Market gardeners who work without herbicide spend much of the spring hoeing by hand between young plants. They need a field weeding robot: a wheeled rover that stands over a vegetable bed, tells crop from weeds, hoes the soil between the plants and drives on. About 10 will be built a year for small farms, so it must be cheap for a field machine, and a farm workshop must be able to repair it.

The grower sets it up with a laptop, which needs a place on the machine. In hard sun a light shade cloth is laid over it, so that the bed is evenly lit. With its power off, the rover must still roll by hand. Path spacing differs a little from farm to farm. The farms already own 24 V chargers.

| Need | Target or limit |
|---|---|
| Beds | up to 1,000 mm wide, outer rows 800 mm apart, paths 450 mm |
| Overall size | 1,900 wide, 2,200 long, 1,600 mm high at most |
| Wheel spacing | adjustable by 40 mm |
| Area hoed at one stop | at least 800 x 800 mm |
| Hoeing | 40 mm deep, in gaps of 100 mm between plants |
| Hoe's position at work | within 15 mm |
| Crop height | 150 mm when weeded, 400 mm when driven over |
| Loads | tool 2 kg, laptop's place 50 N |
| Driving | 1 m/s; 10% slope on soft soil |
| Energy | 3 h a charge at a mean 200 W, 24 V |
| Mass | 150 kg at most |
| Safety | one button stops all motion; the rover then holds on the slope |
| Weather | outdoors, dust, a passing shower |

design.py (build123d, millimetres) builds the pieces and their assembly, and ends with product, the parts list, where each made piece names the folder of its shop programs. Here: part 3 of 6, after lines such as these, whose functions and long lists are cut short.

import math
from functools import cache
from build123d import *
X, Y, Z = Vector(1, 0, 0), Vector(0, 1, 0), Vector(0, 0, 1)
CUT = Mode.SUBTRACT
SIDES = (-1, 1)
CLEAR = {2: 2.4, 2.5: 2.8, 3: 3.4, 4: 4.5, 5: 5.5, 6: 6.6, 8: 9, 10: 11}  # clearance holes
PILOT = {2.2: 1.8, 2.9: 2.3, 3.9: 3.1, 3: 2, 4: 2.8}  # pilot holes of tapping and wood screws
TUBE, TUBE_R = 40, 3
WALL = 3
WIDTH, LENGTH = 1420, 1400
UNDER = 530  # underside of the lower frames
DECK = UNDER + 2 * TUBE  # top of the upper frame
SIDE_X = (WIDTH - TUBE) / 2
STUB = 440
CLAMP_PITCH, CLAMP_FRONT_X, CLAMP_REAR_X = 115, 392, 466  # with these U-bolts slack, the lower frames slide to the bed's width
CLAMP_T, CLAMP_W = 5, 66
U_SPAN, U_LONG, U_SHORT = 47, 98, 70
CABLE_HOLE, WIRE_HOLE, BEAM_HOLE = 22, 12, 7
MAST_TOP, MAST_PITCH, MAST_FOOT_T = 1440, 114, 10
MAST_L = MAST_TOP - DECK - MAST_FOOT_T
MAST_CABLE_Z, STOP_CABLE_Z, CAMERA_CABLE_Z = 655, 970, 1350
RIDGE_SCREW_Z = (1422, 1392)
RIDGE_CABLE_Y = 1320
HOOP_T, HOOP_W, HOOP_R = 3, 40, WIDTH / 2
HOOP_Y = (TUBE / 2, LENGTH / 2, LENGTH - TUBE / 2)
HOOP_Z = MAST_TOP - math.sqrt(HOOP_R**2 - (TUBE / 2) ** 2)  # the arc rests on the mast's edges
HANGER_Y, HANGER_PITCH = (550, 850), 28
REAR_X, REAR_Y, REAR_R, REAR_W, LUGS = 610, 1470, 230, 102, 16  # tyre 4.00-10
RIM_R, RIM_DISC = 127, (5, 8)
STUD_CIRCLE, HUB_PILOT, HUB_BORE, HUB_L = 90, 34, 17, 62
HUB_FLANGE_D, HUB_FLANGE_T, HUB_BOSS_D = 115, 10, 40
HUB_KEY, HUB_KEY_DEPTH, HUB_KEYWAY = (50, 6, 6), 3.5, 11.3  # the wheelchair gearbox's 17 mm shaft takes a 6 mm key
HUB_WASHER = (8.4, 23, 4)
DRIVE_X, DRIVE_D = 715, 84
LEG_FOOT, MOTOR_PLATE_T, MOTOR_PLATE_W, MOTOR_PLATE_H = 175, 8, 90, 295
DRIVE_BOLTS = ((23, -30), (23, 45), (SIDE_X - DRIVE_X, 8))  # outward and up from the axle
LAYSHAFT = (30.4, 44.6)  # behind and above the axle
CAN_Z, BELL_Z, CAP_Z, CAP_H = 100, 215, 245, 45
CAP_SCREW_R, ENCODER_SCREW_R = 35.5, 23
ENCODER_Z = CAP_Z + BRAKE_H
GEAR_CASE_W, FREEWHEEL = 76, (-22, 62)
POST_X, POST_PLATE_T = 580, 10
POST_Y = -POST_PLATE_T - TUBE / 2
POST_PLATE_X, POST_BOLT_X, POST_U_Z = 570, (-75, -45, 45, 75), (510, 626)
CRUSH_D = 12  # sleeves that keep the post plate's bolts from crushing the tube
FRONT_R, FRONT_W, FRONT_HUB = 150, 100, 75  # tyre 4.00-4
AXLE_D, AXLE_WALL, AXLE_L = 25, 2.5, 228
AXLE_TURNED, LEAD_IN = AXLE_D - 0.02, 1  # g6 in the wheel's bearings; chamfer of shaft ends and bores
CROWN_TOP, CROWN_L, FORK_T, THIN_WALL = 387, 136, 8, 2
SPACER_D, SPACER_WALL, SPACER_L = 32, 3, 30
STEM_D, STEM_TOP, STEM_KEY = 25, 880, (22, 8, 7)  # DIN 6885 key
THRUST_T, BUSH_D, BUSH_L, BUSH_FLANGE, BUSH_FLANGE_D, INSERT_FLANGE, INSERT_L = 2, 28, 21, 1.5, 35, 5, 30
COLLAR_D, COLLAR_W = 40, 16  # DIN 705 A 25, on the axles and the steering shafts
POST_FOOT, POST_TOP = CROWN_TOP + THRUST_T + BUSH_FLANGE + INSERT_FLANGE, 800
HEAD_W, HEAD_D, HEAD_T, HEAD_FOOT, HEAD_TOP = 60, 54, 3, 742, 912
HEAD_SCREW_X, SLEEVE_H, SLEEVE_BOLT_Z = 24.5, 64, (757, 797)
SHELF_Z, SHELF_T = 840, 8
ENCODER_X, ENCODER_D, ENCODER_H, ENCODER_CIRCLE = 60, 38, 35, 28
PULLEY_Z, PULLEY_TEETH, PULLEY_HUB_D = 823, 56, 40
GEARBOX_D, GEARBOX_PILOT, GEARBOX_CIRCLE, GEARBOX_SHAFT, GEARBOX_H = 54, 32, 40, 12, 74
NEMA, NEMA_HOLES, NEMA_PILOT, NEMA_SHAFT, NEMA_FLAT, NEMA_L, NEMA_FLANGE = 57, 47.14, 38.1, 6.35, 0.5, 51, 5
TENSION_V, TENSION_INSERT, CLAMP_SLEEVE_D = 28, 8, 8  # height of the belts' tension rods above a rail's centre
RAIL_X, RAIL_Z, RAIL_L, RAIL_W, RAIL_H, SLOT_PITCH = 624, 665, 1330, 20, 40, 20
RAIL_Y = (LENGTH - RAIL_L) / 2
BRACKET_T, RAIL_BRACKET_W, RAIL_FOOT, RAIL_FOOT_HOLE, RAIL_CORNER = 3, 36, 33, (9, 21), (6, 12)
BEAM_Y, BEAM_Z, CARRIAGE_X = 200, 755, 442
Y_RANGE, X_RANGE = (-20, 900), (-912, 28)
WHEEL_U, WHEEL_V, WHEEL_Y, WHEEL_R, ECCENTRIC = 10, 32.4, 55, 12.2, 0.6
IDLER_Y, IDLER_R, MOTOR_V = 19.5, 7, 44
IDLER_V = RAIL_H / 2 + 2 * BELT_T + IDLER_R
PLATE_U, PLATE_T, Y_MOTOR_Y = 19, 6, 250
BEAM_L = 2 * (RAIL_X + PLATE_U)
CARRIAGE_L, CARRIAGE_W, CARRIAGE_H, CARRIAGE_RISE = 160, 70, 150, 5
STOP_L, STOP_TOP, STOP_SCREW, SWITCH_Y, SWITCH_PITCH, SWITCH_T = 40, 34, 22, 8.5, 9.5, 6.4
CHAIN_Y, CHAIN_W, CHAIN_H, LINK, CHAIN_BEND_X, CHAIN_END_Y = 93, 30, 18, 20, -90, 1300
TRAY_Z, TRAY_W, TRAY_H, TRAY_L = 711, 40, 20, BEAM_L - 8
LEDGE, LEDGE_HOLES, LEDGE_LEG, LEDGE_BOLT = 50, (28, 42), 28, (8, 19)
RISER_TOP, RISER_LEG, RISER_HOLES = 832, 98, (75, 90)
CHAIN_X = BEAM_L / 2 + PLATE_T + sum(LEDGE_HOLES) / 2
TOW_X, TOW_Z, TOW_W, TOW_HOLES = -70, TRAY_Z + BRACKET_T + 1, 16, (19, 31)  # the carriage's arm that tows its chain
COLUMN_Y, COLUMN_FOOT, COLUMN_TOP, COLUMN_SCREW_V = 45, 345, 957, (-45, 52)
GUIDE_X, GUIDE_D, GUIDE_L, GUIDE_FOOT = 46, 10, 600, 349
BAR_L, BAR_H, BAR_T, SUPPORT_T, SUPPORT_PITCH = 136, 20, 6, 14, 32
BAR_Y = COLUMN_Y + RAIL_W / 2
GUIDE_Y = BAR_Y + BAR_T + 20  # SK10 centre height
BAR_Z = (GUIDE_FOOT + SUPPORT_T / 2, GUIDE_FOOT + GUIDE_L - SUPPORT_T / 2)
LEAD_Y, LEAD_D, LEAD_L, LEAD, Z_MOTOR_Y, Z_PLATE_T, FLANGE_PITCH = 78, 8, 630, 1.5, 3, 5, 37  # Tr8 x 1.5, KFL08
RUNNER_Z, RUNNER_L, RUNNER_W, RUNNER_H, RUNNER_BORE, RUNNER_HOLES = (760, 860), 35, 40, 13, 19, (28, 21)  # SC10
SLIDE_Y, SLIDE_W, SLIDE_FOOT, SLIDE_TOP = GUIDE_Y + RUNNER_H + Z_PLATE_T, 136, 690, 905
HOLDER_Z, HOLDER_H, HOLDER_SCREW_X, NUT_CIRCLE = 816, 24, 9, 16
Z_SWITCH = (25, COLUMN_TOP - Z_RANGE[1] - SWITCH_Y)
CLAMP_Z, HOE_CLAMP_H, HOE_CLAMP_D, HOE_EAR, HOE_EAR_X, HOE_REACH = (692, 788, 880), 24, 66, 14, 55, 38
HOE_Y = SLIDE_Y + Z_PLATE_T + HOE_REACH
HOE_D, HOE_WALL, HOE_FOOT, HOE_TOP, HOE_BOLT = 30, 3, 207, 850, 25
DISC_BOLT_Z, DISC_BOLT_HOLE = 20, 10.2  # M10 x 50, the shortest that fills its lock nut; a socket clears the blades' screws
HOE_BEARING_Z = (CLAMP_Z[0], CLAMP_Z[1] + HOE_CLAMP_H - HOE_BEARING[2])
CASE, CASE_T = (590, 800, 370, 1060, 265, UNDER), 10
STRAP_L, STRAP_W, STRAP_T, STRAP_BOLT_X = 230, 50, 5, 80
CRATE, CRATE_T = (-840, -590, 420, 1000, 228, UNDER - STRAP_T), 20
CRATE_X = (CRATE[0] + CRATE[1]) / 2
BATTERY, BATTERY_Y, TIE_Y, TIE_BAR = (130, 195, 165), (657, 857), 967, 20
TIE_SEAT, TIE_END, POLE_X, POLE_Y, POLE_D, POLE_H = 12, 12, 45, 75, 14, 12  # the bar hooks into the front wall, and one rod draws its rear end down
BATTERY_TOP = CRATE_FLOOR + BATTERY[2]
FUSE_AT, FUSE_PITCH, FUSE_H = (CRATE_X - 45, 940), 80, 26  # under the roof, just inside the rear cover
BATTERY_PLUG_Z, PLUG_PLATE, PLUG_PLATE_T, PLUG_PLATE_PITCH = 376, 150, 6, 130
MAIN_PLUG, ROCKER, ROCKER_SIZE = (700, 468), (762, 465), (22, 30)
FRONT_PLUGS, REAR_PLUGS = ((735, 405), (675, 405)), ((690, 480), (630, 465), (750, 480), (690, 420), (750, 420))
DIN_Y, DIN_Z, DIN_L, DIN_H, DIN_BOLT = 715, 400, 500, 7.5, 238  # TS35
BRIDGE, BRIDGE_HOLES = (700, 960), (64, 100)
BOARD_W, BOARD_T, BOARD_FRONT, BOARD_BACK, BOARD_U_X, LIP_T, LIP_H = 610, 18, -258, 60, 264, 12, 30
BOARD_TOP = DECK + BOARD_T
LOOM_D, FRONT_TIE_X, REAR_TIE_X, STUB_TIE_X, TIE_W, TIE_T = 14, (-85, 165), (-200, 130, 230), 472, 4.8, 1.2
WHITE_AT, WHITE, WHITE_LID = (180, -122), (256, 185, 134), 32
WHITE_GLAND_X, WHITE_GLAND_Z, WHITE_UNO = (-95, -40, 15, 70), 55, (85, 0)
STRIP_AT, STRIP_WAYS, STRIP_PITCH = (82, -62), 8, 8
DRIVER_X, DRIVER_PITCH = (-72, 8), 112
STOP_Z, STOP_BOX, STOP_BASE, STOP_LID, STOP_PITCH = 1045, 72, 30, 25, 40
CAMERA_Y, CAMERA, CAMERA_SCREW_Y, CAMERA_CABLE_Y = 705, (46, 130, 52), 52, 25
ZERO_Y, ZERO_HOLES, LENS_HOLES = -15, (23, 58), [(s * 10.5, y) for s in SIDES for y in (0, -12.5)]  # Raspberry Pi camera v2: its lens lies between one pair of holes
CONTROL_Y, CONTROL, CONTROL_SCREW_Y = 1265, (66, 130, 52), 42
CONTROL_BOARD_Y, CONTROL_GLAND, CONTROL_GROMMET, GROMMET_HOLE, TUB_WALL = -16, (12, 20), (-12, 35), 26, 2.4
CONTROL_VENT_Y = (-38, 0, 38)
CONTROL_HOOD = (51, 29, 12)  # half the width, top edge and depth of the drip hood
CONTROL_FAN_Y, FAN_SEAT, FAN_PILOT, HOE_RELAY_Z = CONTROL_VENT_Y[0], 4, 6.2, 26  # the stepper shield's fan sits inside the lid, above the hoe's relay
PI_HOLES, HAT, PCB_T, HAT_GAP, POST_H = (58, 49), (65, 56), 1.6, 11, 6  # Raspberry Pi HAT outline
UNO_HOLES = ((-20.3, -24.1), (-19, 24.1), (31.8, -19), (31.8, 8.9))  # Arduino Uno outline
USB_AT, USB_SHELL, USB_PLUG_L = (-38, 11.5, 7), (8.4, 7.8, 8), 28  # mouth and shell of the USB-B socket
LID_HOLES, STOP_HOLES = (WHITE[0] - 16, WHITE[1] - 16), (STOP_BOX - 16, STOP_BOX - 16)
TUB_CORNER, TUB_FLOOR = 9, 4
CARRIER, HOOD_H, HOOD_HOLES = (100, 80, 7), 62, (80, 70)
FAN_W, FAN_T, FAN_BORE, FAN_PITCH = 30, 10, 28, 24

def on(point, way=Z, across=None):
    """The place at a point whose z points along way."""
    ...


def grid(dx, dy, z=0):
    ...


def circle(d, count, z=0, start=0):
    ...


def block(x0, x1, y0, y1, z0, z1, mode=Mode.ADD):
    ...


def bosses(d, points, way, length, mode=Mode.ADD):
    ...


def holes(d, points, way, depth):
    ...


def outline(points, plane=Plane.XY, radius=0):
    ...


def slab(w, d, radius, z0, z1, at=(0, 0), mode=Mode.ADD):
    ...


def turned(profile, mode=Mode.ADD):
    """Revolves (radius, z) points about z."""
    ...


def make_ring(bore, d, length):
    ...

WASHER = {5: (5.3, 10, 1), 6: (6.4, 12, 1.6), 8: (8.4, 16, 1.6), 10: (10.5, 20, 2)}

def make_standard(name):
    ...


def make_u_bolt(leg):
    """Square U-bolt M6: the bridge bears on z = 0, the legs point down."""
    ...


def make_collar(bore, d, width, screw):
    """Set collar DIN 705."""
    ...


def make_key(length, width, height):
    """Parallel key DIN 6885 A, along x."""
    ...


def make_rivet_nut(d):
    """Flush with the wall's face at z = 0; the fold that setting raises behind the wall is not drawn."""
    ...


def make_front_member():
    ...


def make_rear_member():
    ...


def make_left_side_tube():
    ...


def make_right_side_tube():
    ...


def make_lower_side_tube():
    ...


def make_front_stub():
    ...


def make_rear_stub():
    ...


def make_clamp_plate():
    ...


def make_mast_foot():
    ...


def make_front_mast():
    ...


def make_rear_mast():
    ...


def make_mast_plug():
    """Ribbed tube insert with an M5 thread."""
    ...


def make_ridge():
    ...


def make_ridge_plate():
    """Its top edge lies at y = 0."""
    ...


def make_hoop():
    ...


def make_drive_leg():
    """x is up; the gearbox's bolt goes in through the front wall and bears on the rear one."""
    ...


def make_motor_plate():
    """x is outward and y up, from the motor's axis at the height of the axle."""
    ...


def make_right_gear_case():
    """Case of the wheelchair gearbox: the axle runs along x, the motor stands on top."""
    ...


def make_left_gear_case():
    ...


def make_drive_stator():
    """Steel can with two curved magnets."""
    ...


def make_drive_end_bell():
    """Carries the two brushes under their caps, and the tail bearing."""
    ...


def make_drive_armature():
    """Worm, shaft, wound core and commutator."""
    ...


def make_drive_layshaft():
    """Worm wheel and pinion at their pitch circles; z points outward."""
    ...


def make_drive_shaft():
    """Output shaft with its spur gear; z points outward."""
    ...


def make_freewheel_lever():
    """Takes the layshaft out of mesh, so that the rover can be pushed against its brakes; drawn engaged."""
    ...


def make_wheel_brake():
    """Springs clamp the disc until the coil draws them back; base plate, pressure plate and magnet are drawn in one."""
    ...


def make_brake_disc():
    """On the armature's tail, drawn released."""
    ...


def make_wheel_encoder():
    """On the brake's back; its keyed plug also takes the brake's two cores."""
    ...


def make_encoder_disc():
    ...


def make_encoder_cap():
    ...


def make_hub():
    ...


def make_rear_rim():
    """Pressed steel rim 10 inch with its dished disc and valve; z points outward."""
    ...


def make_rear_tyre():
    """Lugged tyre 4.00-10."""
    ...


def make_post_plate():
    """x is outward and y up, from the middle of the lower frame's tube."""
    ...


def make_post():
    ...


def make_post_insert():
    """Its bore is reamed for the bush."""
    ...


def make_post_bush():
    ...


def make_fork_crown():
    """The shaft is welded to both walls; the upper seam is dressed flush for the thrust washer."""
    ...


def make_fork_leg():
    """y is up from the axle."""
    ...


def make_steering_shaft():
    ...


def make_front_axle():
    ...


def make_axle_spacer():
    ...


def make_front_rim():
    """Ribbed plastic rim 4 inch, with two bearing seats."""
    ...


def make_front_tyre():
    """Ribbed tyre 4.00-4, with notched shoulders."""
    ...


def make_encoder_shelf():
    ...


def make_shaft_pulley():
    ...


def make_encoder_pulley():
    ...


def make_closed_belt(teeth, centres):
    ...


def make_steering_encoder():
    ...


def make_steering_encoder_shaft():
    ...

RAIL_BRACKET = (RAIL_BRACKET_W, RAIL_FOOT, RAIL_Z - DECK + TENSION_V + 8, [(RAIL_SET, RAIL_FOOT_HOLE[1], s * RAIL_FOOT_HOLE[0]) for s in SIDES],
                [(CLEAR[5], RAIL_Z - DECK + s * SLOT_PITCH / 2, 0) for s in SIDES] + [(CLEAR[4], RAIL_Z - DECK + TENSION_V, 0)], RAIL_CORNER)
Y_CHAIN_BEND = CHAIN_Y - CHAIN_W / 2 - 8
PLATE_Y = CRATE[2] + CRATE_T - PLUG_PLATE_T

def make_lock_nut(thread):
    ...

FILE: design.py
def make_shelf():
    with BuildPart() as p:
        block(-BOARD_W / 2, BOARD_W / 2, BOARD_FRONT, BOARD_BACK, DECK, BOARD_TOP)
        slab(MAST_PITCH + 32, 2 * CLAMP_W, 6, DECK, BOARD_TOP, (0, TUBE / 2 + CLAMP_W / 2 - 4), CUT)
        for x in FRONT_TIE_X:
            slab(12, TUBE + 14, 4, DECK, DECK + 2, (x, TUBE / 2), CUT)  # room for a cable tie
        holes(CLEAR[6], [(x, TUBE / 2 + y, DECK) for x, y, _ in grid(2 * BOARD_U_X, U_SPAN)], Z, BOARD_T)
        holes(PILOT[3.9], [(WHITE_AT[0] + x, WHITE_AT[1] + s * DRIVER_PITCH / 2, BOARD_TOP) for x in DRIVER_X for s in SIDES], -Z, 14)
    return p.part


def make_shelf_lip():
    with BuildPart() as p:
        block(-BOARD_W / 2, BOARD_W / 2, BOARD_FRONT - LIP_T, BOARD_FRONT, DECK, DECK + LIP_H)
    return p.part


def make_laptop():
    with BuildPart() as p:
        slab(352, 235, 6, 0, 16, (0, -117.5))
        with Locations((0, -75, 16)):
            with GridLocations(18.5, 18.5, 17, 5):
                Box(15, 15, 2.4)
        slab(110, 70, 3, 15.5, 16, (-25, -185), CUT)
        extrude(outline([(-176, 12), (176, 12), (176, 247), (-176, 247)], Plane.XZ, 5), 6)
        block(-170, 170, -6, -5.5, 42, 240, CUT)
    return p.part


def make_game_pad():
    with BuildPart() as p:
        with Locations((0, 18, 22)):
            Box(128, 52, 30)
        fillet(p.edges(), 12)
        for s in SIDES:
            with Locations(on((s * 48, 26, 19), (s * 0.18, -1, -0.04))):
                Cone(20.5, 22, 62, align=(Align.CENTER, Align.CENTER, Align.MIN))
                with Locations((0, 0, 60)):
                    Sphere(22.4)
                with Locations((0, 0, 1)):
                    Sphere(21)
            bosses(28, [(s * 24, -6, 16)], Z, 26)
            bosses(9, [(s * 24, -6, 42)], Z, 8)
            bosses(18, [(s * 24, -6, 50)], Z, 4)
        bosses(9, [(52 + x, 22 + y, 30) for x, y, _ in circle(22, 4)], Z, 13)
        block(-64, -40, 18, 26, 30, 42)
        block(-56, -48, 10, 34, 30, 42)
        split(bisect_by=Plane.XY)
    return p.part


# ---------------------------------------------------------------- electrics

def make_white_box():
    w, d, h = WHITE
    corners = grid(*LID_HOLES)
    posts = [(WHITE_UNO[0] + y, WHITE_UNO[1] - x, 3) for x, y in UNO_HOLES]
    with BuildPart() as p:
        slab(w - 4, d - 4, 6, 0, h - 10)
        slab(w, d, 8, h - 10, h)
        for x, y, _ in grid(w - 20, d - 20):
            slab(20, 20, 8, 0, h, (x, y))
        slab(w - 10, d - 10, 4, 3, h, mode=CUT)
        bosses(15.9, corners, Z, h)
        bosses(7, posts, Z, 9)
        holes(4, [(x, y, h) for x, y, _ in corners], -Z, 14)
        holes(PILOT[2.9], posts, Z, 9)
        holes(4.2, [(x, s * DRIVER_PITCH / 2, 0) for x in DRIVER_X for s in SIDES], Z, 3)
        holes(16, [(x, d / 2, WHITE_GLAND_Z) for x in WHITE_GLAND_X], -Y, 6)
    return p.part


def make_white_lid():
    w, d, _ = WHITE
    corners = grid(*LID_HOLES)
    with BuildPart() as p:
        slab(w, d, 8, 0, WHITE_LID)
        slab(w - 22, d - 22, 14, WHITE_LID, WHITE_LID + 13)
        chamfer(p.edges().group_by(Axis.Z)[-1] + p.edges().group_by(Axis.Z)[0], 1)
        slab(w - 28, d - 28, 11, 0, WHITE_LID + 10, mode=CUT)
        holes(CLEAR[4], corners, Z, WHITE_LID)
        holes(8, [(x, y, 6) for x, y, _ in corners], Z, 2 * WHITE_LID)
    return p.part


def make_stepper_driver():
    with BuildPart() as p:
        slab(75, 122, 2, 0, 3)
        slab(70, 100, 2, 3, 34)
        for y in (-26, 24):
            block(-20, 20, y - 8, y + 8, 34, 44)
        holes(4.2, [(0, s * DRIVER_PITCH / 2, 0) for s in SIDES], Z, 3)
    return p.part


def strip_way(k, row):
    return ((k - (STRIP_WAYS - 1) / 2) * STRIP_PITCH, 4 * row, 14)


def make_terminal_strip():
    """Splits the link cable in the shelf box: 24 V, 0 V, two cores of the stop loop and four of USB."""
    with BuildPart() as p:
        slab(STRIP_WAYS * STRIP_PITCH + 4, 16, 1, 0, 14)
        holes(4, [strip_way(k, row) for k in range(STRIP_WAYS) for row in SIDES], -Z, 4)
    return p.part


def make_usb_plug():
    """The moulded end of a USB-B lead; the socket's mouth lies on z = 0."""
    w, h, depth = USB_SHELL
    with BuildPart() as p:
        slab(w + 0.04, h + 0.04, 0, -depth, 0)
        slab(12, 10.5, 2, 0, USB_PLUG_L - 8)
        bosses(7, [(0, 0, 0)], Z, USB_PLUG_L)
    return p.part


def make_controller_board(shield=False):
    """Microcontroller board of the Uno outline, bare or with its three-channel stepper shield."""
    with BuildPart() as p:
        slab(68.6, 53.3, 1, 0, PCB_T)
        (x, y, z), (w, h, depth) = USB_AT, USB_SHELL
        block(x, x + 14, y - 6, y + 6, PCB_T, 12.5)
        block(x, x + depth, y - w / 2, y + w / 2, z - h / 2, z + h / 2, CUT)
        block(-35, -22, -19, -11, PCB_T, 12.5)
        block(-6, 26, -15, -6, PCB_T, 6)
        for s in SIDES:
            block(-13, 27, s * 23, s * 25.5, PCB_T, 13)
        if shield:
            block(-14, 27.5, -26.6, 26.6, 13, 13 + PCB_T)
            block(-14, -6, -17, 17, 13, 34)  # terminals
            for y in (-16, 0, 16):
                block(5, 15, y - 5, y + 5, 13, 21)
        holes(3.2, UNO_HOLES, Z, PCB_T)
    return p.part


def make_stop_base():
    """The stop station's base; z points to the front."""
    corners = grid(*STOP_HOLES)
    with BuildPart() as p:
        slab(STOP_BOX, STOP_BOX, 4, 0, STOP_BASE)
        slab(STOP_BOX - 6, STOP_BOX - 6, 2, 3, STOP_BASE, mode=CUT)
        bosses(11, corners, Z, STOP_BASE)
        holes(3, [(x, y, STOP_BASE) for x, y, _ in corners], -Z, 12)
        holes(CLEAR[4], [(0, s * STOP_PITCH / 2, 0) for s in SIDES], Z, 3)
        holes(16, [(0, -STOP_BOX / 2, 17)], Y, 3)
    return p.part


def make_stop_lid():
    corners = grid(*STOP_HOLES)
    with BuildPart() as p:
        slab(STOP_BOX, STOP_BOX, 4, 0, STOP_LID)
        fillet(p.edges().group_by(Axis.Z)[-1], 2)
        slab(STOP_BOX - 6, STOP_BOX - 6, 2, 0, STOP_LID - 3, mode=CUT)
        bosses(11, corners, Z, STOP_LID - 2)
        holes(CLEAR[3], corners, Z, STOP_LID)
        holes(6.5, [(x, y, STOP_LID) for x, y, _ in corners], -Z, 2)
        holes(22, [(0, 0, 0)], Z, STOP_LID)
    return p.part


def make_stop_button():
    """Mushroom head with its contact block, on the lid's face."""
    with BuildPart() as p:
        with BuildSketch(Plane.XZ):
            with BuildLine():
                Polyline((20, 24), (20, 18), (11, 15), (11, 8), (14.5, 8), (14.5, 0), (11, 0), (11, -3), (14, -3), (14, -9), (0, -9), (0, 31))
                TangentArc((0, 31), (20, 24), tangent=(1, 0))
            make_face()
        revolve(axis=Axis.Z)
        block(-15, 15, -10, 10, -40, -9)
    return p.part


def tub(size, floor, corner):
    """An open printed box on z = 0, with a screw boss in each corner."""
    w, d, h = size
    slab(w, d, 4, 0, h)
    slab(w - 2 * TUB_WALL, d - 2 * TUB_WALL, 1.6, floor, h, mode=CUT)
    bosses(7.6, grid(w - corner, d - corner), Z, h)
    holes(PILOT[2.9], grid(w - corner, d - corner, h), -Z, 12)


def tub_lid(size, corner):
    slab(*size[:2], 4, 0, 3)
    holes(CLEAR[3], grid(size[0] - corner, size[1] - corner), Z, 3)


def make_camera_housing():
    """Hangs under the ridge with z pointing down."""
    posts = [(x, ZERO_Y + y, TUB_FLOOR) for x, y, _ in grid(*ZERO_HOLES)]
    with BuildPart() as p:
        tub(CAMERA, TUB_FLOOR, TUB_CORNER)
        bosses(6, posts, Z, POST_H)
        holes(PILOT[2.2], posts, Z, POST_H)
        holes(CLEAR[4], [(0, s * CAMERA_SCREW_Y, 0) for s in SIDES], Z, TUB_FLOOR)
        holes(WIRE_HOLE + 4, [(0, CAMERA_CABLE_Y, 0)], Z, TUB_FLOOR)
    return p.part


def make_camera_lid():
    with BuildPart() as p:
        tub_lid(CAMERA, TUB_CORNER)
        bosses(5, LENS_HOLES, -Z, POST_H)
        holes(PILOT[2.2], LENS_HOLES, -Z, POST_H)
        holes(12, [(0, 0, 0)], Z, 3)
    return p.part


def make_camera_computer():
    with BuildPart() as p:
        slab(30, 65, 3, 0, PCB_T)
        block(-6, 6, -12, 0, PCB_T, 3)
        block(-8, 8, 4, 24, PCB_T, 15)  # network socket
        holes(2.75, grid(*ZERO_HOLES), Z, PCB_T)
    return p.part


def make_camera_module():
    with BuildPart() as p:
        slab(25, 24, 2, -PCB_T, 0, (0, -2.5))
        slab(9, 9, 0, 0, 4)
        bosses(8, [(0, 0, 0)], Z, 9)
        holes(2.3, LENS_HOLES, -Z, PCB_T)
    return p.part


def make_camera_converter():
    with BuildPart() as p:
        slab(12, 44, 1, -10, 10)
    return p.part


def make_control_case():
    """Gantry controller's case: its floor lies on the rail's inner face."""
    posts = [(y, CONTROL_BOARD_Y - x, TUB_FLOOR) for x, y in UNO_HOLES]
    with BuildPart() as p:
        tub(CONTROL, TUB_FLOOR, TUB_CORNER)
        bosses(7, posts, Z, 9)
        holes(PILOT[2.9], posts, Z, 9)
        holes(CLEAR[5], [(0, s * CONTROL_SCREW_Y, 0) for s in SIDES], Z, TUB_FLOOR)
        for d, (x, z) in ((16.3, CONTROL_GLAND), (GROMMET_HOLE, CONTROL_GROMMET)):
            holes(d, [(x, CONTROL[1] / 2, z)], -Y, TUB_WALL)
    return p.part


def make_grommet():
    """Rubber sleeve that closes round the gantry's leads; the wall's face lies on z = 0."""
    r = GROMMET_HOLE / 2 + 0.3
    with BuildPart() as p:
        turned([(r - 1.5, -TUB_WALL), (r, -TUB_WALL), (r, 0), (r + 1.4, 0), (r + 1.4, 3), (r + 0.4, 4), (r + 0.4, 22), (r - 1.5, 22)])
    return p.part


def make_hoe_relay():
    """Sticks to the end wall of the controller's case."""
    with BuildPart() as p:
        slab(34, 24, 1, 0, 4)
        slab(20, 16, 0.5, 4, 17)
    return p.part


def make_control_lid():
    """The fan on its inner seat draws air through the front slot and blows it over the stepper drivers; it leaves by the other two.
    A drip hood covers the slots; it is open below, and a wall parts the inlet from the outlets."""
    with BuildPart() as p:
        tub_lid(CONTROL, TUB_CORNER)
        slab(FAN_W + 2, FAN_W + 2, 4, -FAN_SEAT, 0, (0, CONTROL_FAN_Y))
        holes(FAN_BORE, [(0, CONTROL_FAN_Y, 0)], -Z, FAN_SEAT)
        holes(PILOT[2.9], [(x, CONTROL_FAN_Y + y, -FAN_SEAT) for x, y, _ in grid(FAN_PITCH, FAN_PITCH)], Z, FAN_PILOT)
        for y in CONTROL_VENT_Y:
            slab(50, 11, 2, -FAN_SEAT, 3, (0, y), CUT)
        half, top, depth = CONTROL_HOOD
        low, wall = -CONTROL[0] / 2, sum(CONTROL_VENT_Y[:2]) / 2
        block(low, top, -half, half, 3, 3 + depth)
        for a, b in ((TUB_WALL - half, wall - TUB_WALL / 2), (wall + TUB_WALL / 2, half - TUB_WALL)):
            block(low, top - TUB_WALL, a, b, 3, 3 + depth - TUB_WALL, CUT)
    return p.part


def make_din_rail():
    """Top-hat rail along y, its lips at z = 0."""
    half = [(17.5, 0), (12.5, 0), (12.5, 1 - DIN_H)], [(13.5, -DIN_H), (13.5, -1), (17.5, -1)]
    shape = half[0] + [(-x, z) for x, z in half[0][::-1] + half[1][::-1]] + half[1]
    with BuildPart() as p:
        extrude(outline(shape, Plane.XZ), DIN_L / 2, both=True)
        holes(CLEAR[4], [(0, s * DIN_BOLT, -DIN_H) for s in SIDES], Z, 1)
    return p.part


def rail_foot(width, play):
    """Two hooks behind the DIN rail's lips."""
    for s in SIDES:
        block(s * (17.5 + play), s * 22, -width / 2, width / 2, -4, 0)
        block(s * 15.5, s * 22, -width / 2, width / 2, -4, -1 - play)


def make_din_module(width, height, depth):
    """Modular housing with a terminal shoulder above and below."""
    with BuildPart() as p:
        extrude(outline([(-height / 2, 0), (height / 2, 0), (height / 2, 0.7 * depth), (0.25 * height, 0.7 * depth), (0.25 * height, depth),
                         (-0.25 * height, depth), (-0.25 * height, 0.7 * depth), (-height / 2, 0.7 * depth)], Plane.XZ), width / 2, both=True)
        rail_foot(width, 0)
        count = max(int(width // 9), 1)
        holes(4, [(s * 0.38 * height, (k - (count - 1) / 2) * 8, 0.7 * depth) for s in SIDES for k in range(count)], -Z, 4)
    return p.part


def make_carrier(computer):
    """Slides on the DIN rail, and carries a board on four posts."""
    w, d, t = CARRIER
    posts = grid(*PI_HOLES, t) if computer else [(x, y, t) for x, y in UNO_HOLES]
    with BuildPart() as p:
        slab(w, d, 0, 0, t)
        rail_foot(d, 0.2)
        bosses(7, posts, Z, POST_H)
        if computer:
            holes(3.5, [(x, y, t + POST_H) for x, y, _ in posts], -Z, POST_H + 1)
            holes(PILOT[2.9], grid(*HOOD_HOLES), Z, t)
        else:
            holes(PILOT[2.9], [(x, y, 0) for x, y, _ in posts], Z, t + POST_H)
    return p.part


def make_computer_carrier():
    return make_carrier(True)


def make_board_carrier():
    return make_carrier(False)


def make_computer_hood():
    """Open at both ends, with the fan on top."""
    w, d, _ = CARRIER
    half = [(d / 2, 0), (d / 2, 2.5), (d / 2 - 9, 2.5), (d / 2 - 9, HOOD_H)], [(d / 2 - 11, HOOD_H - 7), (d / 2 - 11, 0)]
    shape = half[0] + [(-y, z) for y, z in half[0][::-1] + half[1][::-1]] + half[1]
    with BuildPart() as p:
        extrude(outline(shape, Plane.YZ), w / 2 - 4, both=True)
        holes(CLEAR[3], grid(*HOOD_HOLES), Z, 2.5)
        holes(26, [(0, 0, HOOD_H)], -Z, 7)
        holes(PILOT[2.9], grid(FAN_PITCH, FAN_PITCH, HOOD_H), -Z, 7)
    return p.part


def make_fan():
    with BuildPart() as p:
        slab(FAN_W, FAN_W, 3, 0, FAN_T)
        holes(FAN_BORE, [(0, 0, 0)], Z, FAN_T)
        bosses(14, [(0, 0, 0)], Z, FAN_T)
        with PolarLocations(10.3, 7):
            with Locations(Pos(0, 0, 5) * Rot(40, 0, 0)):
                Box(8, 0.8, 9)
        holes(3.2, grid(FAN_PITCH, FAN_PITCH), Z, FAN_T)
    return p.part


def make_main_computer():
    with BuildPart() as p:
        slab(85, 56, 3, 0, PCB_T, (10, 0))
        block(-25.4, 25.4, 22, 27, PCB_T, PCB_T + HAT_GAP)
        block(-10, 5, -5, 10, PCB_T, 4)
        for y in (-18, 0, 18):
            block(35, 54, y - 7.5, y + 7.5, PCB_T, 17)
        holes(2.75, grid(*PI_HOLES), Z, PCB_T)
    return p.part


def make_amplifier_board():
    with BuildPart() as p:
        slab(*HAT, 3, 0, PCB_T)
        block(-22, 22, -27, -19, PCB_T, 8)
        block(-25.4, 25.4, 22, 27, PCB_T, 3.9)
        bosses(8, [(-14, 0, 0), (14, 0, 0)], Z, 8)
        holes(2.75, grid(*PI_HOLES), Z, PCB_T)
    return p.part


def make_interface_board():
    with BuildPart() as p:
        slab(*HAT, 3, 0, PCB_T)
        holes(2.7, grid(*PI_HOLES), Z, PCB_T)
    return p.part


def make_wheel_bridge():
    """Dual 60 A H-bridge under its finned sink."""
    with BuildPart() as p:
        slab(76, 112, 2, 0, 3)
        block(-38, 38, -28, 28, 3, 10)
        with Locations((0, 0, 24)):
            with GridLocations(6.6, 0, 12, 1):
                Box(2, 56, 28)
        block(-26, 26, 30, 44, 3, 20)
        bosses(12, [(x, -37, 3) for x in (-20, -7, 7, 20)], Z, 25)
        holes(CLEAR[3], grid(*BRIDGE_HOLES), Z, 3)
    return p.part


# ---------------------------------------------------------------- where the pieces stand

def each(frames, places):
    return [frame * place for frame in frames for place in places]


def facing(points, way, across=None):
    return [on(point, way, across) for point in points]


def upright(point, way):
    """A plate whose y is up and whose z points along way."""
    return on(point, way, Z.cross(Vector(way)))


def up(*heights):
    return [Pos(0, 0, z) for z in heights]


HERE = [Location()]
LOW_Z, HIGH_Z = UNDER + TUBE / 2, DECK - TUBE / 2
ENDS = (TUBE / 2, LENGTH - TUBE / 2)
SIDE_TUBES = [Pos(s * SIDE_X, LENGTH / 2, 0) * Rot(0, 0, 90 * s) for s in SIDES]
STUB_X = (WIDTH - STUB) / 2
CLAMPS = [Pos(s * x, y, 0) for x, y in zip((CLAMP_FRONT_X, CLAMP_REAR_X), ENDS) for s in SIDES]
MASTS = [Pos(0, y, 0) for y in ENDS]
HOOP_ENDS = [on((s * HOOP_R, y, HIGH_Z), s * X, Y) for y in HOOP_Y for s in SIDES]

DRIVES = [Pos(s * DRIVE_X, REAR_Y, REAR_R) for s in SIDES]
DRIVE_AXES = [on((s * DRIVE_X, REAR_Y, REAR_R), s * X, Z) for s in SIDES]
LAY_AXES = [on((s * DRIVE_X, REAR_Y + LAYSHAFT[0], REAR_R + LAYSHAFT[1]), s * X, Z) for s in SIDES]
HUBS = [on((s * REAR_X, REAR_Y, REAR_R), s * X, Z) for s in SIDES]

POSTS = [Pos(s * POST_X, POST_Y, 0) * Rot(0, 0, 90 + 90 * s) for s in SIDES]  # x points inboard
AXLES = [on((s * POST_X, POST_Y, FRONT_R), X, -Y) for s in SIDES]
AXLE_COLLARS = each(AXLES, up(-CROWN_L / 2 - FORK_T - COLLAR_W, CROWN_L / 2 + FORK_T))
POST_U = [on((s * POST_X, 0, z), Y, Z) for s in SIDES for z in POST_U_Z]
POST_BOLTS = [on((s * (POST_PLATE_X + x), 0, LOW_Z), Y) for s in SIDES for x in POST_BOLT_X]
HEAD_BOLTS = [on((s * POST_X + k * HEAD_SCREW_X, POST_Y, z), Y) for s in SIDES for k in SIDES for z in SLEEVE_BOLT_Z]
HEAD_FACE = HEAD_D / 2 + HEAD_T
BUSH_TOP = POST_TOP + INSERT_FLANGE + BUSH_FLANGE
HEADS = each(POSTS, up(HEAD_TOP))
STEER_MOTORS = each(HEADS, up(GEARBOX_H))
ENCODERS = each(POSTS, [Pos(ENCODER_X, 0, SHELF_Z + SHELF_T)])

# A station is a motor with its pulley, idlers and V-wheels: x is u, z is v.
STATIONS = [Pos(s * RAIL_X, Y_MOTOR_Y, RAIL_Z) * Rot(0, 0, 90 - 90 * s) for s in SIDES] + [Pos(CARRIAGE_X, BEAM_Y - WHEEL_U, BEAM_Z) * Rot(0, 0, -90)]
WHEEL_SETS = STATIONS + [Pos(CARRIAGE_X, BEAM_Y + WHEEL_U, BEAM_Z) * Rot(0, 0, 90)]
WHEELS = each(WHEEL_SETS, [on((WHEEL_U, s * WHEEL_Y, k * WHEEL_V), X) for k in (1, -1) for s in SIDES])
IDLERS = each(STATIONS, facing([(0, s * IDLER_Y, IDLER_V) for s in SIDES], X))
WALL_U = PLATE_U + PLATE_T
BELT_PULLEYS = each(STATIONS, [on((10.5, 0, MOTOR_V), -X, Y)])
REACH = WHEEL_Y + WHEEL_R
Y_STOPS = (Y_MOTOR_Y - REACH + Y_RANGE[0], Y_MOTOR_Y + REACH + Y_RANGE[1])
X_STOPS = (CARRIAGE_X - REACH + X_RANGE[0], CARRIAGE_X + REACH + X_RANGE[1])
BELT_CLAMPS = [Pos(s * RAIL_X, y, RAIL_Z) * Rot(0, 0, turn) for s in SIDES for y, turn in zip(Y_STOPS, (180, 0))]
BELT_CLAMPS += [Pos(x, BEAM_Y - WHEEL_U, BEAM_Z) * Rot(0, 0, turn) for x, turn in zip(X_STOPS, (90, -90))]
HOME_SEATS = each([BELT_CLAMPS[2], BELT_CLAMPS[5]], [Pos(0, SWITCH_Y, STOP_TOP)])
HOMES = [HOME_SEATS[0] * on((0, 0, SWITCH_T), -Z, -X), HOME_SEATS[1]]
TENSIONERS = each([BELT_CLAMPS[k] for k in (1, 3, 4)], [on((0, STOP_L, TENSION_V), Y, X)])
TENSION_NUTS = facing([(s * RAIL_X, LENGTH - RAIL_Y + BRACKET_T, RAIL_Z + TENSION_V) for s in SIDES], Y) + [on((-BEAM_L / 2 - PLATE_T, BEAM_Y - WHEEL_U, BEAM_Z + TENSION_V), -X)]
RAIL_ENDS = [on((s * RAIL_X, y, DECK), Z, way) for s in SIDES for y, way in ((RAIL_Y, -Y), (LENGTH - RAIL_Y, Y))]
LEDGES = [on((s * BEAM_L / 2, CHAIN_Y, TRAY_Z), -Z, -s * X) for s in SIDES] + [on((BEAM_L / 2 + PLATE_T, CHAIN_Y, TRAY_Z), -Z, X)]
LEDGE_BOLTS = each(LEDGES[:2], facing([(BRACKET_T, s * LEDGE_BOLT[0], LEDGE_BOLT[1]) for s in SIDES], X))
RISER = on((BEAM_L / 2, CHAIN_Y, RISER_TOP), -Z, -X)
LEDGE_SCREWS = facing([(x, 0, -BRACKET_T) for x in LEDGE_HOLES], -Z)
TOW = on((CARRIAGE_X + TOW_X, BEAM_Y - CARRIAGE_W / 2, TOW_Z), Z, -Y)
Y_CHAIN = Pos(CHAIN_X, Y_CHAIN_BEND, DECK) * Rot(0, 0, 90)

COLUMN = [Pos(CARRIAGE_X, BEAM_Y, 0)]
COLUMN_NUTS = each(COLUMN, facing([(s * SLOT_PITCH / 2, COLUMN_Y - RAIL_W / 2, BEAM_Z + v) for v in COLUMN_SCREW_V for s in SIDES], -Y, X))
BAR_NUTS = each(COLUMN, facing([(s * SLOT_PITCH / 2, BAR_Y, z) for z in BAR_Z for s in SIDES], Y, X))
SUPPORTS = each(COLUMN, [Pos(s * GUIDE_X, BAR_Y + BAR_T, z) for z in BAR_Z for s in SIDES])
RUNNERS = each(COLUMN, [Pos(s * GUIDE_X, GUIDE_Y, z) for z in RUNNER_Z for s in SIDES])
FLANGES = each(COLUMN, [Pos(0, LEAD_Y, COLUMN_FOOT), on((0, LEAD_Y, COLUMN_TOP), -Z, -X)])
Z_PULLEYS = each(COLUMN, [Pos(0, y, COLUMN_TOP + Z_PLATE_T + 1) for y in (Z_MOTOR_Y, LEAD_Y)])
STEPPERS = each(STATIONS, [on((WALL_U, 0, MOTOR_V), X, Y)]) + each(COLUMN, [on((0, Z_MOTOR_Y, COLUMN_TOP), -Z, X)])
CAP_PLUG = on((NEMA / 2 - 0.3, 0, NEMA_L - 5), X, Y)
STEPPER_PLUGS = [motor * Rot(0, 0, turn) * CAP_PLUG for motor, turn in zip(STEPPERS, (0, 180, 180, 90))]
STEERING_PLUGS = [motor * Rot(0, 0, -90 * s) * CAP_PLUG for motor, s in zip(STEER_MOTORS, SIDES)]
ENCODER_PLUGS = [on(encoder.position + Vector(0, ENCODER_D / 2, 25), Y, X) for encoder in ENCODERS]
NUT_SEAT = each(COLUMN, [Pos(0, LEAD_Y, HOLDER_Z + HOLDER_H)])
Z_HOME = each(COLUMN, [on((-Z_SWITCH[0], SLIDE_Y - SWITCH_T, Z_SWITCH[1]), Y, X)])
SLIDE_BACK = SLIDE_Y + Z_PLATE_T
HOE = each(COLUMN, [Pos(0, HOE_Y, 0)])
HOE_EARS = each(HOE, facing([(s * HOE_EAR_X, HOE_EAR - HOE_REACH, z + HOE_CLAMP_H / 2) for z in CLAMP_Z for s in SIDES], Y))
HOE_GEARBOX = each(HOE, up(CLAMP_Z[2] + HOE_CLAMP_H))
HOE_MOTOR = each(HOE_GEARBOX, up(GEARBOX_H))
HOE_PLUG = each(HOE_MOTOR, [on((-30, 0, 48), -X, -Y)])
BEARING_CLAMPS = each(HOE, [on((0, 0, CLAMP_Z[0] + HOE_CLAMP_H), -Z, -X), Pos(0, 0, CLAMP_Z[1])])
HOE_BEARINGS = each(HOE, up(*HOE_BEARING_Z))
DISC_WASHERS = each(HOE, [on((0, s * HOE_D / 2, HOE_FOOT + DISC_BOLT_Z), s * Y, X) for s in SIDES])
HEAD_QUARTERS = each(HOE, [Pos(0, 0, HOE_FOOT) * Rot(0, 0, 90 * k) for k in range(4)])

CRATE_MIDDLE = Pos(CRATE_X, 0, (CRATE[4] + CRATE[5]) / 2)
HANGERS = [Pos(0, y + k * HANGER_PITCH / 2, 0) for y in HANGER_Y for k in SIDES]
STRAP_BOLTS = [Pos(CRATE_X + s * STRAP_BOLT_X, y, 0) for y in HANGER_Y for s in SIDES]
TIES = [Pos(CRATE_X, TIE_Y, 0)]
POLES = [Pos(CRATE_X + POLE_X, y + s * POLE_Y, BATTERY_TOP) for y in BATTERY_Y for s in SIDES]
CRATE_PLUG, CRATE_WALL = [on((CRATE_X, PLATE_Y, BATTERY_PLUG_Z), -Y)], CRATE_T + PLUG_PLATE_T
FUSE = [on((*FUSE_AT, CRATE[5] - CRATE_T), -Z, Y)]
CASE_PLUG = [on((MAIN_PLUG[0], CASE[2], MAIN_PLUG[1]), -Y)]
SMALL_PLUGS = facing([(x, CASE[2], z) for x, z in FRONT_PLUGS], -Y) + facing([(x, CASE[3], z) for x, z in REAR_PLUGS], Y)
DIN = [on((CASE[0] + CASE_T + DIN_H, DIN_Y, DIN_Z), X, -Z)]
DIN_SIZE = {"Rail end clamp": (8, 46, 30), "Distribution block": (28, 66, 46), "Power relay": (54, 85, 60), "Wheel fuse": (27, 96, 70), "Branch fuse": (8, 80, 60),
            "Hoe breaker": (12, 80, 60), "Logic converter": (35, 90, 54), "Safety controller": (36, 90, 56), "USB hub": (30, 90, 60)}  # width, height and depth
DIN_ROW = ["Rail end clamp", *["Distribution block"] * 2, "Power relay", "Wheel fuse", *["Branch fuse"] * 4, "Hoe breaker", "Logic converter", "Safety controller", "USB hub",
           "Computer carrier", "Board carrier", "Rail end clamp"]


def on_rail(name):
    widths = [DIN_SIZE[n][0] if n in DIN_SIZE else CARRIER[1] for n in DIN_ROW]
    return each(DIN, [Pos(0, sum(widths[:k]) + widths[k] / 2 - sum(widths) / 2, 0) for k, n in enumerate(DIN_ROW) if n == name])


STACK = each(on_rail("Computer carrier"), up(*[CARRIER[2] + POST_H + k * (PCB_T + HAT_GAP) for k in range(3)]))
HOOD = each(on_rail("Computer carrier"), up(CARRIER[2]))
WHITE_BOX = [Pos(*WHITE_AT, BOARD_TOP)]
UNOS = each(on_rail("Board carrier"), up(CARRIER[2] + POST_H)) + each(WHITE_BOX, [Pos(*WHITE_UNO, 12) * Rot(0, 0, -90)])
CONTROL_CASE = [on((RAIL_X - RAIL_W / 2, CONTROL_Y, RAIL_Z - SLOT_PITCH / 2), -X, Z)]
GANTRY_BOARD = each(CONTROL_CASE, [Pos(0, CONTROL_BOARD_Y, TUB_FLOOR + 9) * Rot(0, 0, -90)])
CONTROL_ENTRIES = each(CONTROL_CASE, facing([(x, CONTROL[1] / 2, z) for x, z in (CONTROL_GLAND, CONTROL_GROMMET)], Y, Z))
FANS = each(HOOD, up(HOOD_H)) + each(CONTROL_CASE, [on((0, CONTROL_FAN_Y, CONTROL[2] - FAN_SEAT), -Z, X)])
STOP_STATION = [upright((0, 0, STOP_Z), -Y)]
GLANDS = each(WHITE_BOX, facing([(x, WHITE[1] / 2 - 2, WHITE_GLAND_Z) for x in WHITE_GLAND_X], Y, X)) + each(STOP_STATION, [on((0, -STOP_BOX / 2, 17), -Y, X)])
CAMERA_BOX = [on((0, CAMERA_Y, MAST_TOP - TUBE), -Z, -X)]
MAST_BUSHES = [on((0, 0, MAST_CABLE_Z), -Y), on((0, LENGTH, MAST_CABLE_Z), Y)]
WIRE_BUSHES = [on((TUBE / 2, ENDS[0], STOP_CABLE_Z), X), on((0, LENGTH - TUBE, CAMERA_CABLE_Z), -Y), *facing([(0, y, MAST_TOP - TUBE) for y in (RIDGE_CABLE_Y, CAMERA_Y + CAMERA_CABLE_Y)], -Z)]
SHELF_U = [Pos(s * BOARD_U_X, TUBE / 2, 0) for s in SIDES]
U_LEGS = [Pos(0, s * U_SPAN / 2, 0) for s in SIDES]
CORNERS = facing(grid(NEMA_HOLES, NEMA_HOLES, NEMA_FLANGE), Z)
RAIL_FEET = each(RAIL_ENDS, [Pos(x, y, 0) for _, x, y in RAIL_BRACKET[3]])
RIVET_NUTS = RAIL_FEET + HOOP_ENDS + each(HANGERS, facing([(s * SIDE_X, 0, UNDER) for s in SIDES], -Z)) + [Pos(0, HOOP_Y[1], MAST_TOP)]
STOP_SEATS = each(STOP_STATION, [Pos(0, s * STOP_PITCH / 2, 0) for s in SIDES])
CAMERA_SEATS = each(CAMERA_BOX, [Pos(0, s * CAMERA_SCREW_Y, 0) for s in SIDES])
Z_MOTOR_BOLTS = each(STEPPERS[3:], CORNERS)
NUT_BOLTS = each(NUT_SEAT, facing(circle(NUT_CIRCLE, 2), Z))
SWITCH_SCREWS = [Pos(s * SWITCH_PITCH / 2, 0, 0) for s in SIDES]

places, standards = {}, {}


def copies(name, piece, where):
    places[name] = where
    return [place * piece for place in where]


def standard(name, size, where):
    standards[name] = {"bought": size}
    return copies(name, make_standard(size), where)


def pick(k, count, *names):
    """The copies in the k-th of so many equal shares of each piece."""
    return [f"{name}-{i + 1}" for name in names for i in range(len(places[name])) if i * count // len(places[name]) == k]


def every(*names):
    return pick(0, 1, *names)


def place_of(copy):
    name, _, number = copy.rpartition("-")
    return places[name][int(number) - 1]


def axis_of(copy):
    return [round(v, 4) for v in place_of(copy).z_axis.direction]


if __name__ == "__main__":
    assembly = Compound(children=[
        *copies("Front member", make_front_member(), [Pos(0, ENDS[0], HIGH_Z)]),  # Front member
        *copies("Rear member", make_rear_member(), [Pos(0, ENDS[1], HIGH_Z) * Rot(0, 0, 180)]),  # Rear member
        *copies("Left side tube", make_left_side_tube(), each(SIDE_TUBES[:1], up(HIGH_Z))),  # Left side tube
        *copies("Right side tube", make_right_side_tube(), each(SIDE_TUBES[1:], up(HIGH_Z))),  # Right side tube
        *copies("Lower side tube", make_lower_side_tube(), each(SIDE_TUBES, up(LOW_Z))),  # Lower side tube
        *copies("Front stub", make_front_stub(), [on((s * STUB_X, ENDS[0], LOW_Z), s * Z, s * X) for s in SIDES]),  # Front stub
        *copies("Rear stub", make_rear_stub(), [on((s * STUB_X, ENDS[1], LOW_Z), -s * Z, s * X) for s in SIDES]),  # Rear stub
        *copies("Drive leg", make_drive_leg(), [on((s * SIDE_X, ENDS[1], (UNDER + LEG_FOOT) / 2), -X, Z) for s in SIDES]),  # Drive leg
        *copies("Motor plate", make_motor_plate(), [upright((s * DRIVE_X, LENGTH + MOTOR_PLATE_T / 2, REAR_R), -s * Y) for s in SIDES]),  # Motor plate
        *copies("Rivet nut", make_rivet_nut(5), RIVET_NUTS),  # Rivet nut
        *copies("Small rivet nut", make_rivet_nut(4), STOP_SEATS + CAMERA_SEATS),  # Small rivet nut
        *copies("Clamp plate", make_clamp_plate(), each(CLAMPS, up(UNDER - CLAMP_T))),  # Clamp plate
        *copies("Frame U-bolt", make_u_bolt(U_LONG), each(CLAMPS, [Pos(s * CLAMP_PITCH / 2, 0, DECK) for s in SIDES])),  # Frame U-bolt
        *standard("Frame nut", "ISO10511 M6", each(CLAMPS, facing(grid(CLAMP_PITCH, U_SPAN, UNDER - CLAMP_T), -Z))),  # Frame nut
        *copies("Mast foot", make_mast_foot(), each(MASTS, up(DECK))),  # Mast foot
        *copies("Front mast", make_front_mast(), [on((0, ENDS[0], MAST_TOP - MAST_L / 2), -X, Z)]),  # Front mast
        *copies("Rear mast", make_rear_mast(), [on((0, ENDS[1], MAST_TOP - MAST_L / 2), X, Z)]),  # Rear mast
        *copies("Mast U-bolt", make_u_bolt(U_SHORT), each(MASTS, facing([(s * MAST_PITCH / 2, 0, DECK - TUBE) for s in SIDES], -Z, X))),  # Mast U-bolt
        *standard("Mast nut", "ISO10511 M6", each(MASTS, facing(grid(MAST_PITCH, U_SPAN, DECK + MAST_FOOT_T), Z))),  # Mast nut
        *copies("Mast plug", make_mast_plug(), each(MASTS, up(MAST_TOP))),  # Mast plug
        *copies("Ridge", make_ridge(), [Pos(0, LENGTH / 2, MAST_TOP - TUBE / 2) * Rot(0, 0, 90)]),  # Ridge
        *copies("Ridge plate", make_ridge_plate(), [upright((0, TUBE, MAST_TOP), Y), upright((0, LENGTH - TUBE, MAST_TOP), -Y)]),  # Ridge plate
        *standard("Ridge screw", "ISO4762 M5x12", [on((0, y, z), way) for y, way in ((TUBE - WALL, -Y), (LENGTH - TUBE + WALL, Y)) for z in RIDGE_SCREW_Z]),  # Ridge screw
        *copies("Hoop", make_hoop(), [Pos(0, y, HOOP_Z) for y in HOOP_Y]),  # Hoop
        *standard("Hoop screw", "ISO7380 M5x16", [Pos(0, y, HOOP_Z + HOOP_R + HOOP_T) for y in HOOP_Y]),  # Hoop screw
        *standard("Hoop stud", "ROD M5x30", each(HOOP_ENDS, up(18))),  # Hoop stud
        *standard("Hoop wing nut", "DIN315 M5", each(HOOP_ENDS, up(HOOP_T))),  # Hoop wing nut
        *copies("Left gear case", make_left_gear_case(), DRIVES[:1]),  # Left gear case
        *copies("Right gear case", make_right_gear_case(), DRIVES[1:]),  # Right gear case
        *copies("Drive stator", make_drive_stator(), DRIVES),  # Drive stator
        *copies("Drive end bell", make_drive_end_bell(), DRIVES),  # Drive end bell
        *copies("Drive armature", make_drive_armature(), DRIVES),  # Drive armature
        *copies("Armature bearing", make_ring(10, 26, 8), each(DRIVES, up(CAN_Z - 8, CAP_Z - 10))),  # Armature bearing
        *copies("Drive layshaft", make_drive_layshaft(), LAY_AXES),  # Drive layshaft
        *copies("Layshaft bearing", make_ring(10, 26, 8), each(LAY_AXES, up(-34, 26))),  # Layshaft bearing
        *copies("Drive shaft", make_drive_shaft(), DRIVE_AXES),  # Drive shaft
        *copies("Drive shaft bearing", make_ring(20, 42, 12), each(DRIVE_AXES, up(-38, 26))),  # Drive shaft bearing
        *copies("Drive shaft seal", make_ring(20, 42, 3), each(DRIVE_AXES, up(-41))),  # Drive shaft seal
        *copies("Freewheel lever", make_freewheel_lever(), [drive * on((s * GEAR_CASE_W / 2, *FREEWHEEL), s * X, Z) for drive, s in zip(DRIVES, SIDES)]),  # Freewheel lever
        *copies("Wheel brake", make_wheel_brake(), each(DRIVES, up(CAP_Z))),  # Wheel brake
        *copies("Brake disc", make_brake_disc(), each(DRIVES, up(CAP_Z))),  # Brake disc
        *standard("Drive bolt", "ISO4017 M8x20", [on((s * (DRIVE_X + x), LENGTH, REAR_R + z), -Y) for s in SIDES for x, z in DRIVE_BOLTS[:2]]),  # Drive bolt
        *standard("Leg bolt", "ISO4762 M8x25", [on((s * SIDE_X, LENGTH - WALL, REAR_R + DRIVE_BOLTS[2][1]), -Y) for s in SIDES]),  # Leg bolt
        *copies("Wheel encoder", make_wheel_encoder(), each(DRIVES, up(ENCODER_Z))),  # Wheel encoder
        *copies("Wheel encoder disc", make_encoder_disc(), each(DRIVES, up(ENCODER_Z))),  # Wheel encoder disc
        *standard("Wheel encoder screw", "ISO4762 M3x8", each(DRIVES, facing(circle(2 * ENCODER_SCREW_R, 2, ENCODER_Z + 3, 90), Z))),  # Wheel encoder screw
        *copies("Encoder cap", make_encoder_cap(), each(DRIVES, up(CAP_Z))),  # Encoder cap
        *standard("Encoder cap screw", "ISO4762 M4x55", each(DRIVES, facing(circle(2 * CAP_SCREW_R, 2, CAP_Z + CAP_H), Z))),  # Encoder cap screw
        *standard("Encoder gland", "GLAND M16", each(DRIVES, up(CAP_Z + CAP_H))),  # Encoder gland
        *copies("Encoder gland nut", make_lock_nut(16), each(DRIVES, [on((0, 0, CAP_Z + CAP_H - 3), -Z)])),  # Encoder gland nut
        *copies("Hub key", make_key(*HUB_KEY), each(HUBS, [on((HUB_BORE / 2 - HUB_KEY_DEPTH, 0, HUB_L / 2), X, Z)])),  # Hub key
        *copies("Hub", make_hub(), HUBS),  # Hub
        *copies("Hub washer", make_ring(*HUB_WASHER), each(HUBS, [on((0, 0, 0), -Z)])),  # Hub washer
        *standard("Hub bolt", "ISO4017 M8x20", each(HUBS, [on((0, 0, -HUB_WASHER[2]), -Z)])),  # Hub bolt
        *copies("Rear rim", make_rear_rim(), HUBS),  # Rear rim
        *copies("Rear tyre", make_rear_tyre(), [on(hub.position, X, Z) for hub in HUBS]),  # Rear tyre
        *standard("Wheel bolt", "ISO4017 M10x30", each(HUBS, facing(circle(STUD_CIRCLE, 4, RIM_DISC[1] + HUB_FLANGE_T, 45), Z))),  # Wheel bolt
        *standard("Wheel nut", "ISO10511 M10", each(HUBS, facing(circle(STUD_CIRCLE, 4, RIM_DISC[0], 45), -Z))),  # Wheel nut
        *copies("Post plate", make_post_plate(), [upright((s * POST_PLATE_X, -POST_PLATE_T / 2, LOW_Z), -s * Y) for s in SIDES]),  # Post plate
        *copies("Crush sleeve", make_ring(8.4, CRUSH_D, TUBE - WALL), each(POST_BOLTS, up(WALL))),  # Crush sleeve
        *standard("Post plate washer", "ISO7089 M8", each(POST_BOLTS, up(TUBE))),  # Post plate washer
        *standard("Post plate bolt", "ISO4017 M8x65", each(POST_BOLTS, up(TUBE + WASHER[8][2]))),  # Post plate bolt
        *standard("Post plate nut", "ISO10511 M8", each(POST_BOLTS, [on((0, 0, -POST_PLATE_T), -Z)])),  # Post plate nut
        *copies("Post U-bolt", make_u_bolt(U_SHORT), each(POST_U, [on((0, 0, POST_Y - TUBE / 2), -Z, X)])),  # Post U-bolt
        *standard("Post washer", "ISO7089 M6", each(POST_U, U_LEGS)),  # Post washer
        *standard("Post nut", "ISO10511 M6", each(each(POST_U, U_LEGS), up(WASHER[6][2]))),  # Post nut
        *copies("Post", make_post(), each(POSTS, [on((0, 0, (POST_FOOT + POST_TOP) / 2), -X, Z)])),  # Post
        *copies("Post insert", make_post_insert(), each(POSTS, [Pos(0, 0, POST_FOOT - INSERT_FLANGE), on((0, 0, POST_TOP + INSERT_FLANGE), -Z, X)])),  # Post insert
        *copies("Post bush", make_post_bush(), each(POSTS, [Pos(0, 0, CROWN_TOP + THRUST_T), on((0, 0, BUSH_TOP), -Z, X)])),  # Post bush
        *copies("Thrust washer", make_ring(STEM_D + 0.2, BUSH_FLANGE_D, THRUST_T), each(POSTS, up(CROWN_TOP))),  # Thrust washer
        *copies("Fork crown", make_fork_crown(), each(POSTS, up(CROWN_TOP - TUBE / 2))),  # Fork crown
        *copies("Fork leg", make_fork_leg(), each(POSTS, [upright((s * CROWN_L / 2, 0, FRONT_R), s * X) for s in SIDES])),  # Fork leg
        *copies("Steering shaft", make_steering_shaft(), each(POSTS, up(CROWN_TOP - TUBE))),  # Steering shaft
        *copies("Front axle", make_front_axle(), each(AXLES, up(-AXLE_L / 2))),  # Front axle
        *copies("Axle spacer", make_axle_spacer(), each(AXLES, up(-CROWN_L / 2, CROWN_L / 2 - SPACER_L))),  # Axle spacer
        *copies("Axle collar", make_collar(AXLE_D, COLLAR_D, COLLAR_W, 8), AXLE_COLLARS),  # Axle collar
        *standard("Axle set screw", "ISO4026 M8x10", each(AXLE_COLLARS, [on((AXLE_TURNED / 2 + 10, 0, COLLAR_W / 2), X)])),  # Axle set screw
        *copies("Front rim", make_front_rim(), AXLES),  # Front rim
        *copies("Front tyre", make_front_tyre(), AXLES),  # Front tyre
        *copies("Front wheel bearing", make_ring(AXLE_D, 42, 9), each(AXLES, up(-FRONT_HUB / 2, FRONT_HUB / 2 - 9))),  # Front wheel bearing
        *copies("Shaft collar", make_collar(STEM_D, COLLAR_D, COLLAR_W, 8), each(POSTS, up(BUSH_TOP + 0.3))),  # Shaft collar
        *standard("Collar set screw", "ISO4026 M8x10", each(POSTS, [on((STEM_D / 2 + 10, 0, BUSH_TOP + 0.3 + COLLAR_W / 2), X)])),  # Collar set screw
        *copies("Shaft pulley", make_shaft_pulley(), each(POSTS, up(PULLEY_Z))),  # Shaft pulley
        *standard("Shaft pulley screw", "ISO4026 M3x8", each(POSTS, [on((STEM_D / 2 + 8, 0, PULLEY_Z + 3.5), X)])),  # Shaft pulley screw
        *copies("Encoder pulley", make_encoder_pulley(), each(POSTS, [Pos(ENCODER_X, 0, PULLEY_Z)])),  # Encoder pulley
        *standard("Encoder pulley screw", "ISO4026 M3x16", each(POSTS, [on((ENCODER_X + 19, 0, PULLEY_Z + 3.5), X)])),  # Encoder pulley screw
        *standard("Pulley insert", "INSERT M3x4", each(POSTS, facing([(x + PULLEY_HUB_D / 2 - 0.2, 0, PULLEY_Z + 3.5) for x in (0, ENCODER_X)], X))),  # Pulley insert
        *copies("Encoder belt", make_closed_belt(PULLEY_TEETH, ENCODER_X), each(POSTS, up(PULLEY_Z))),  # Encoder belt
        *copies("Encoder shelf", make_encoder_shelf(), each(POSTS, up(SHELF_Z))),  # Encoder shelf
        *copies("Steering encoder", make_steering_encoder(), ENCODERS),  # Steering encoder
        *copies("Steering encoder shaft", make_steering_encoder_shaft(), ENCODERS),  # Steering encoder shaft
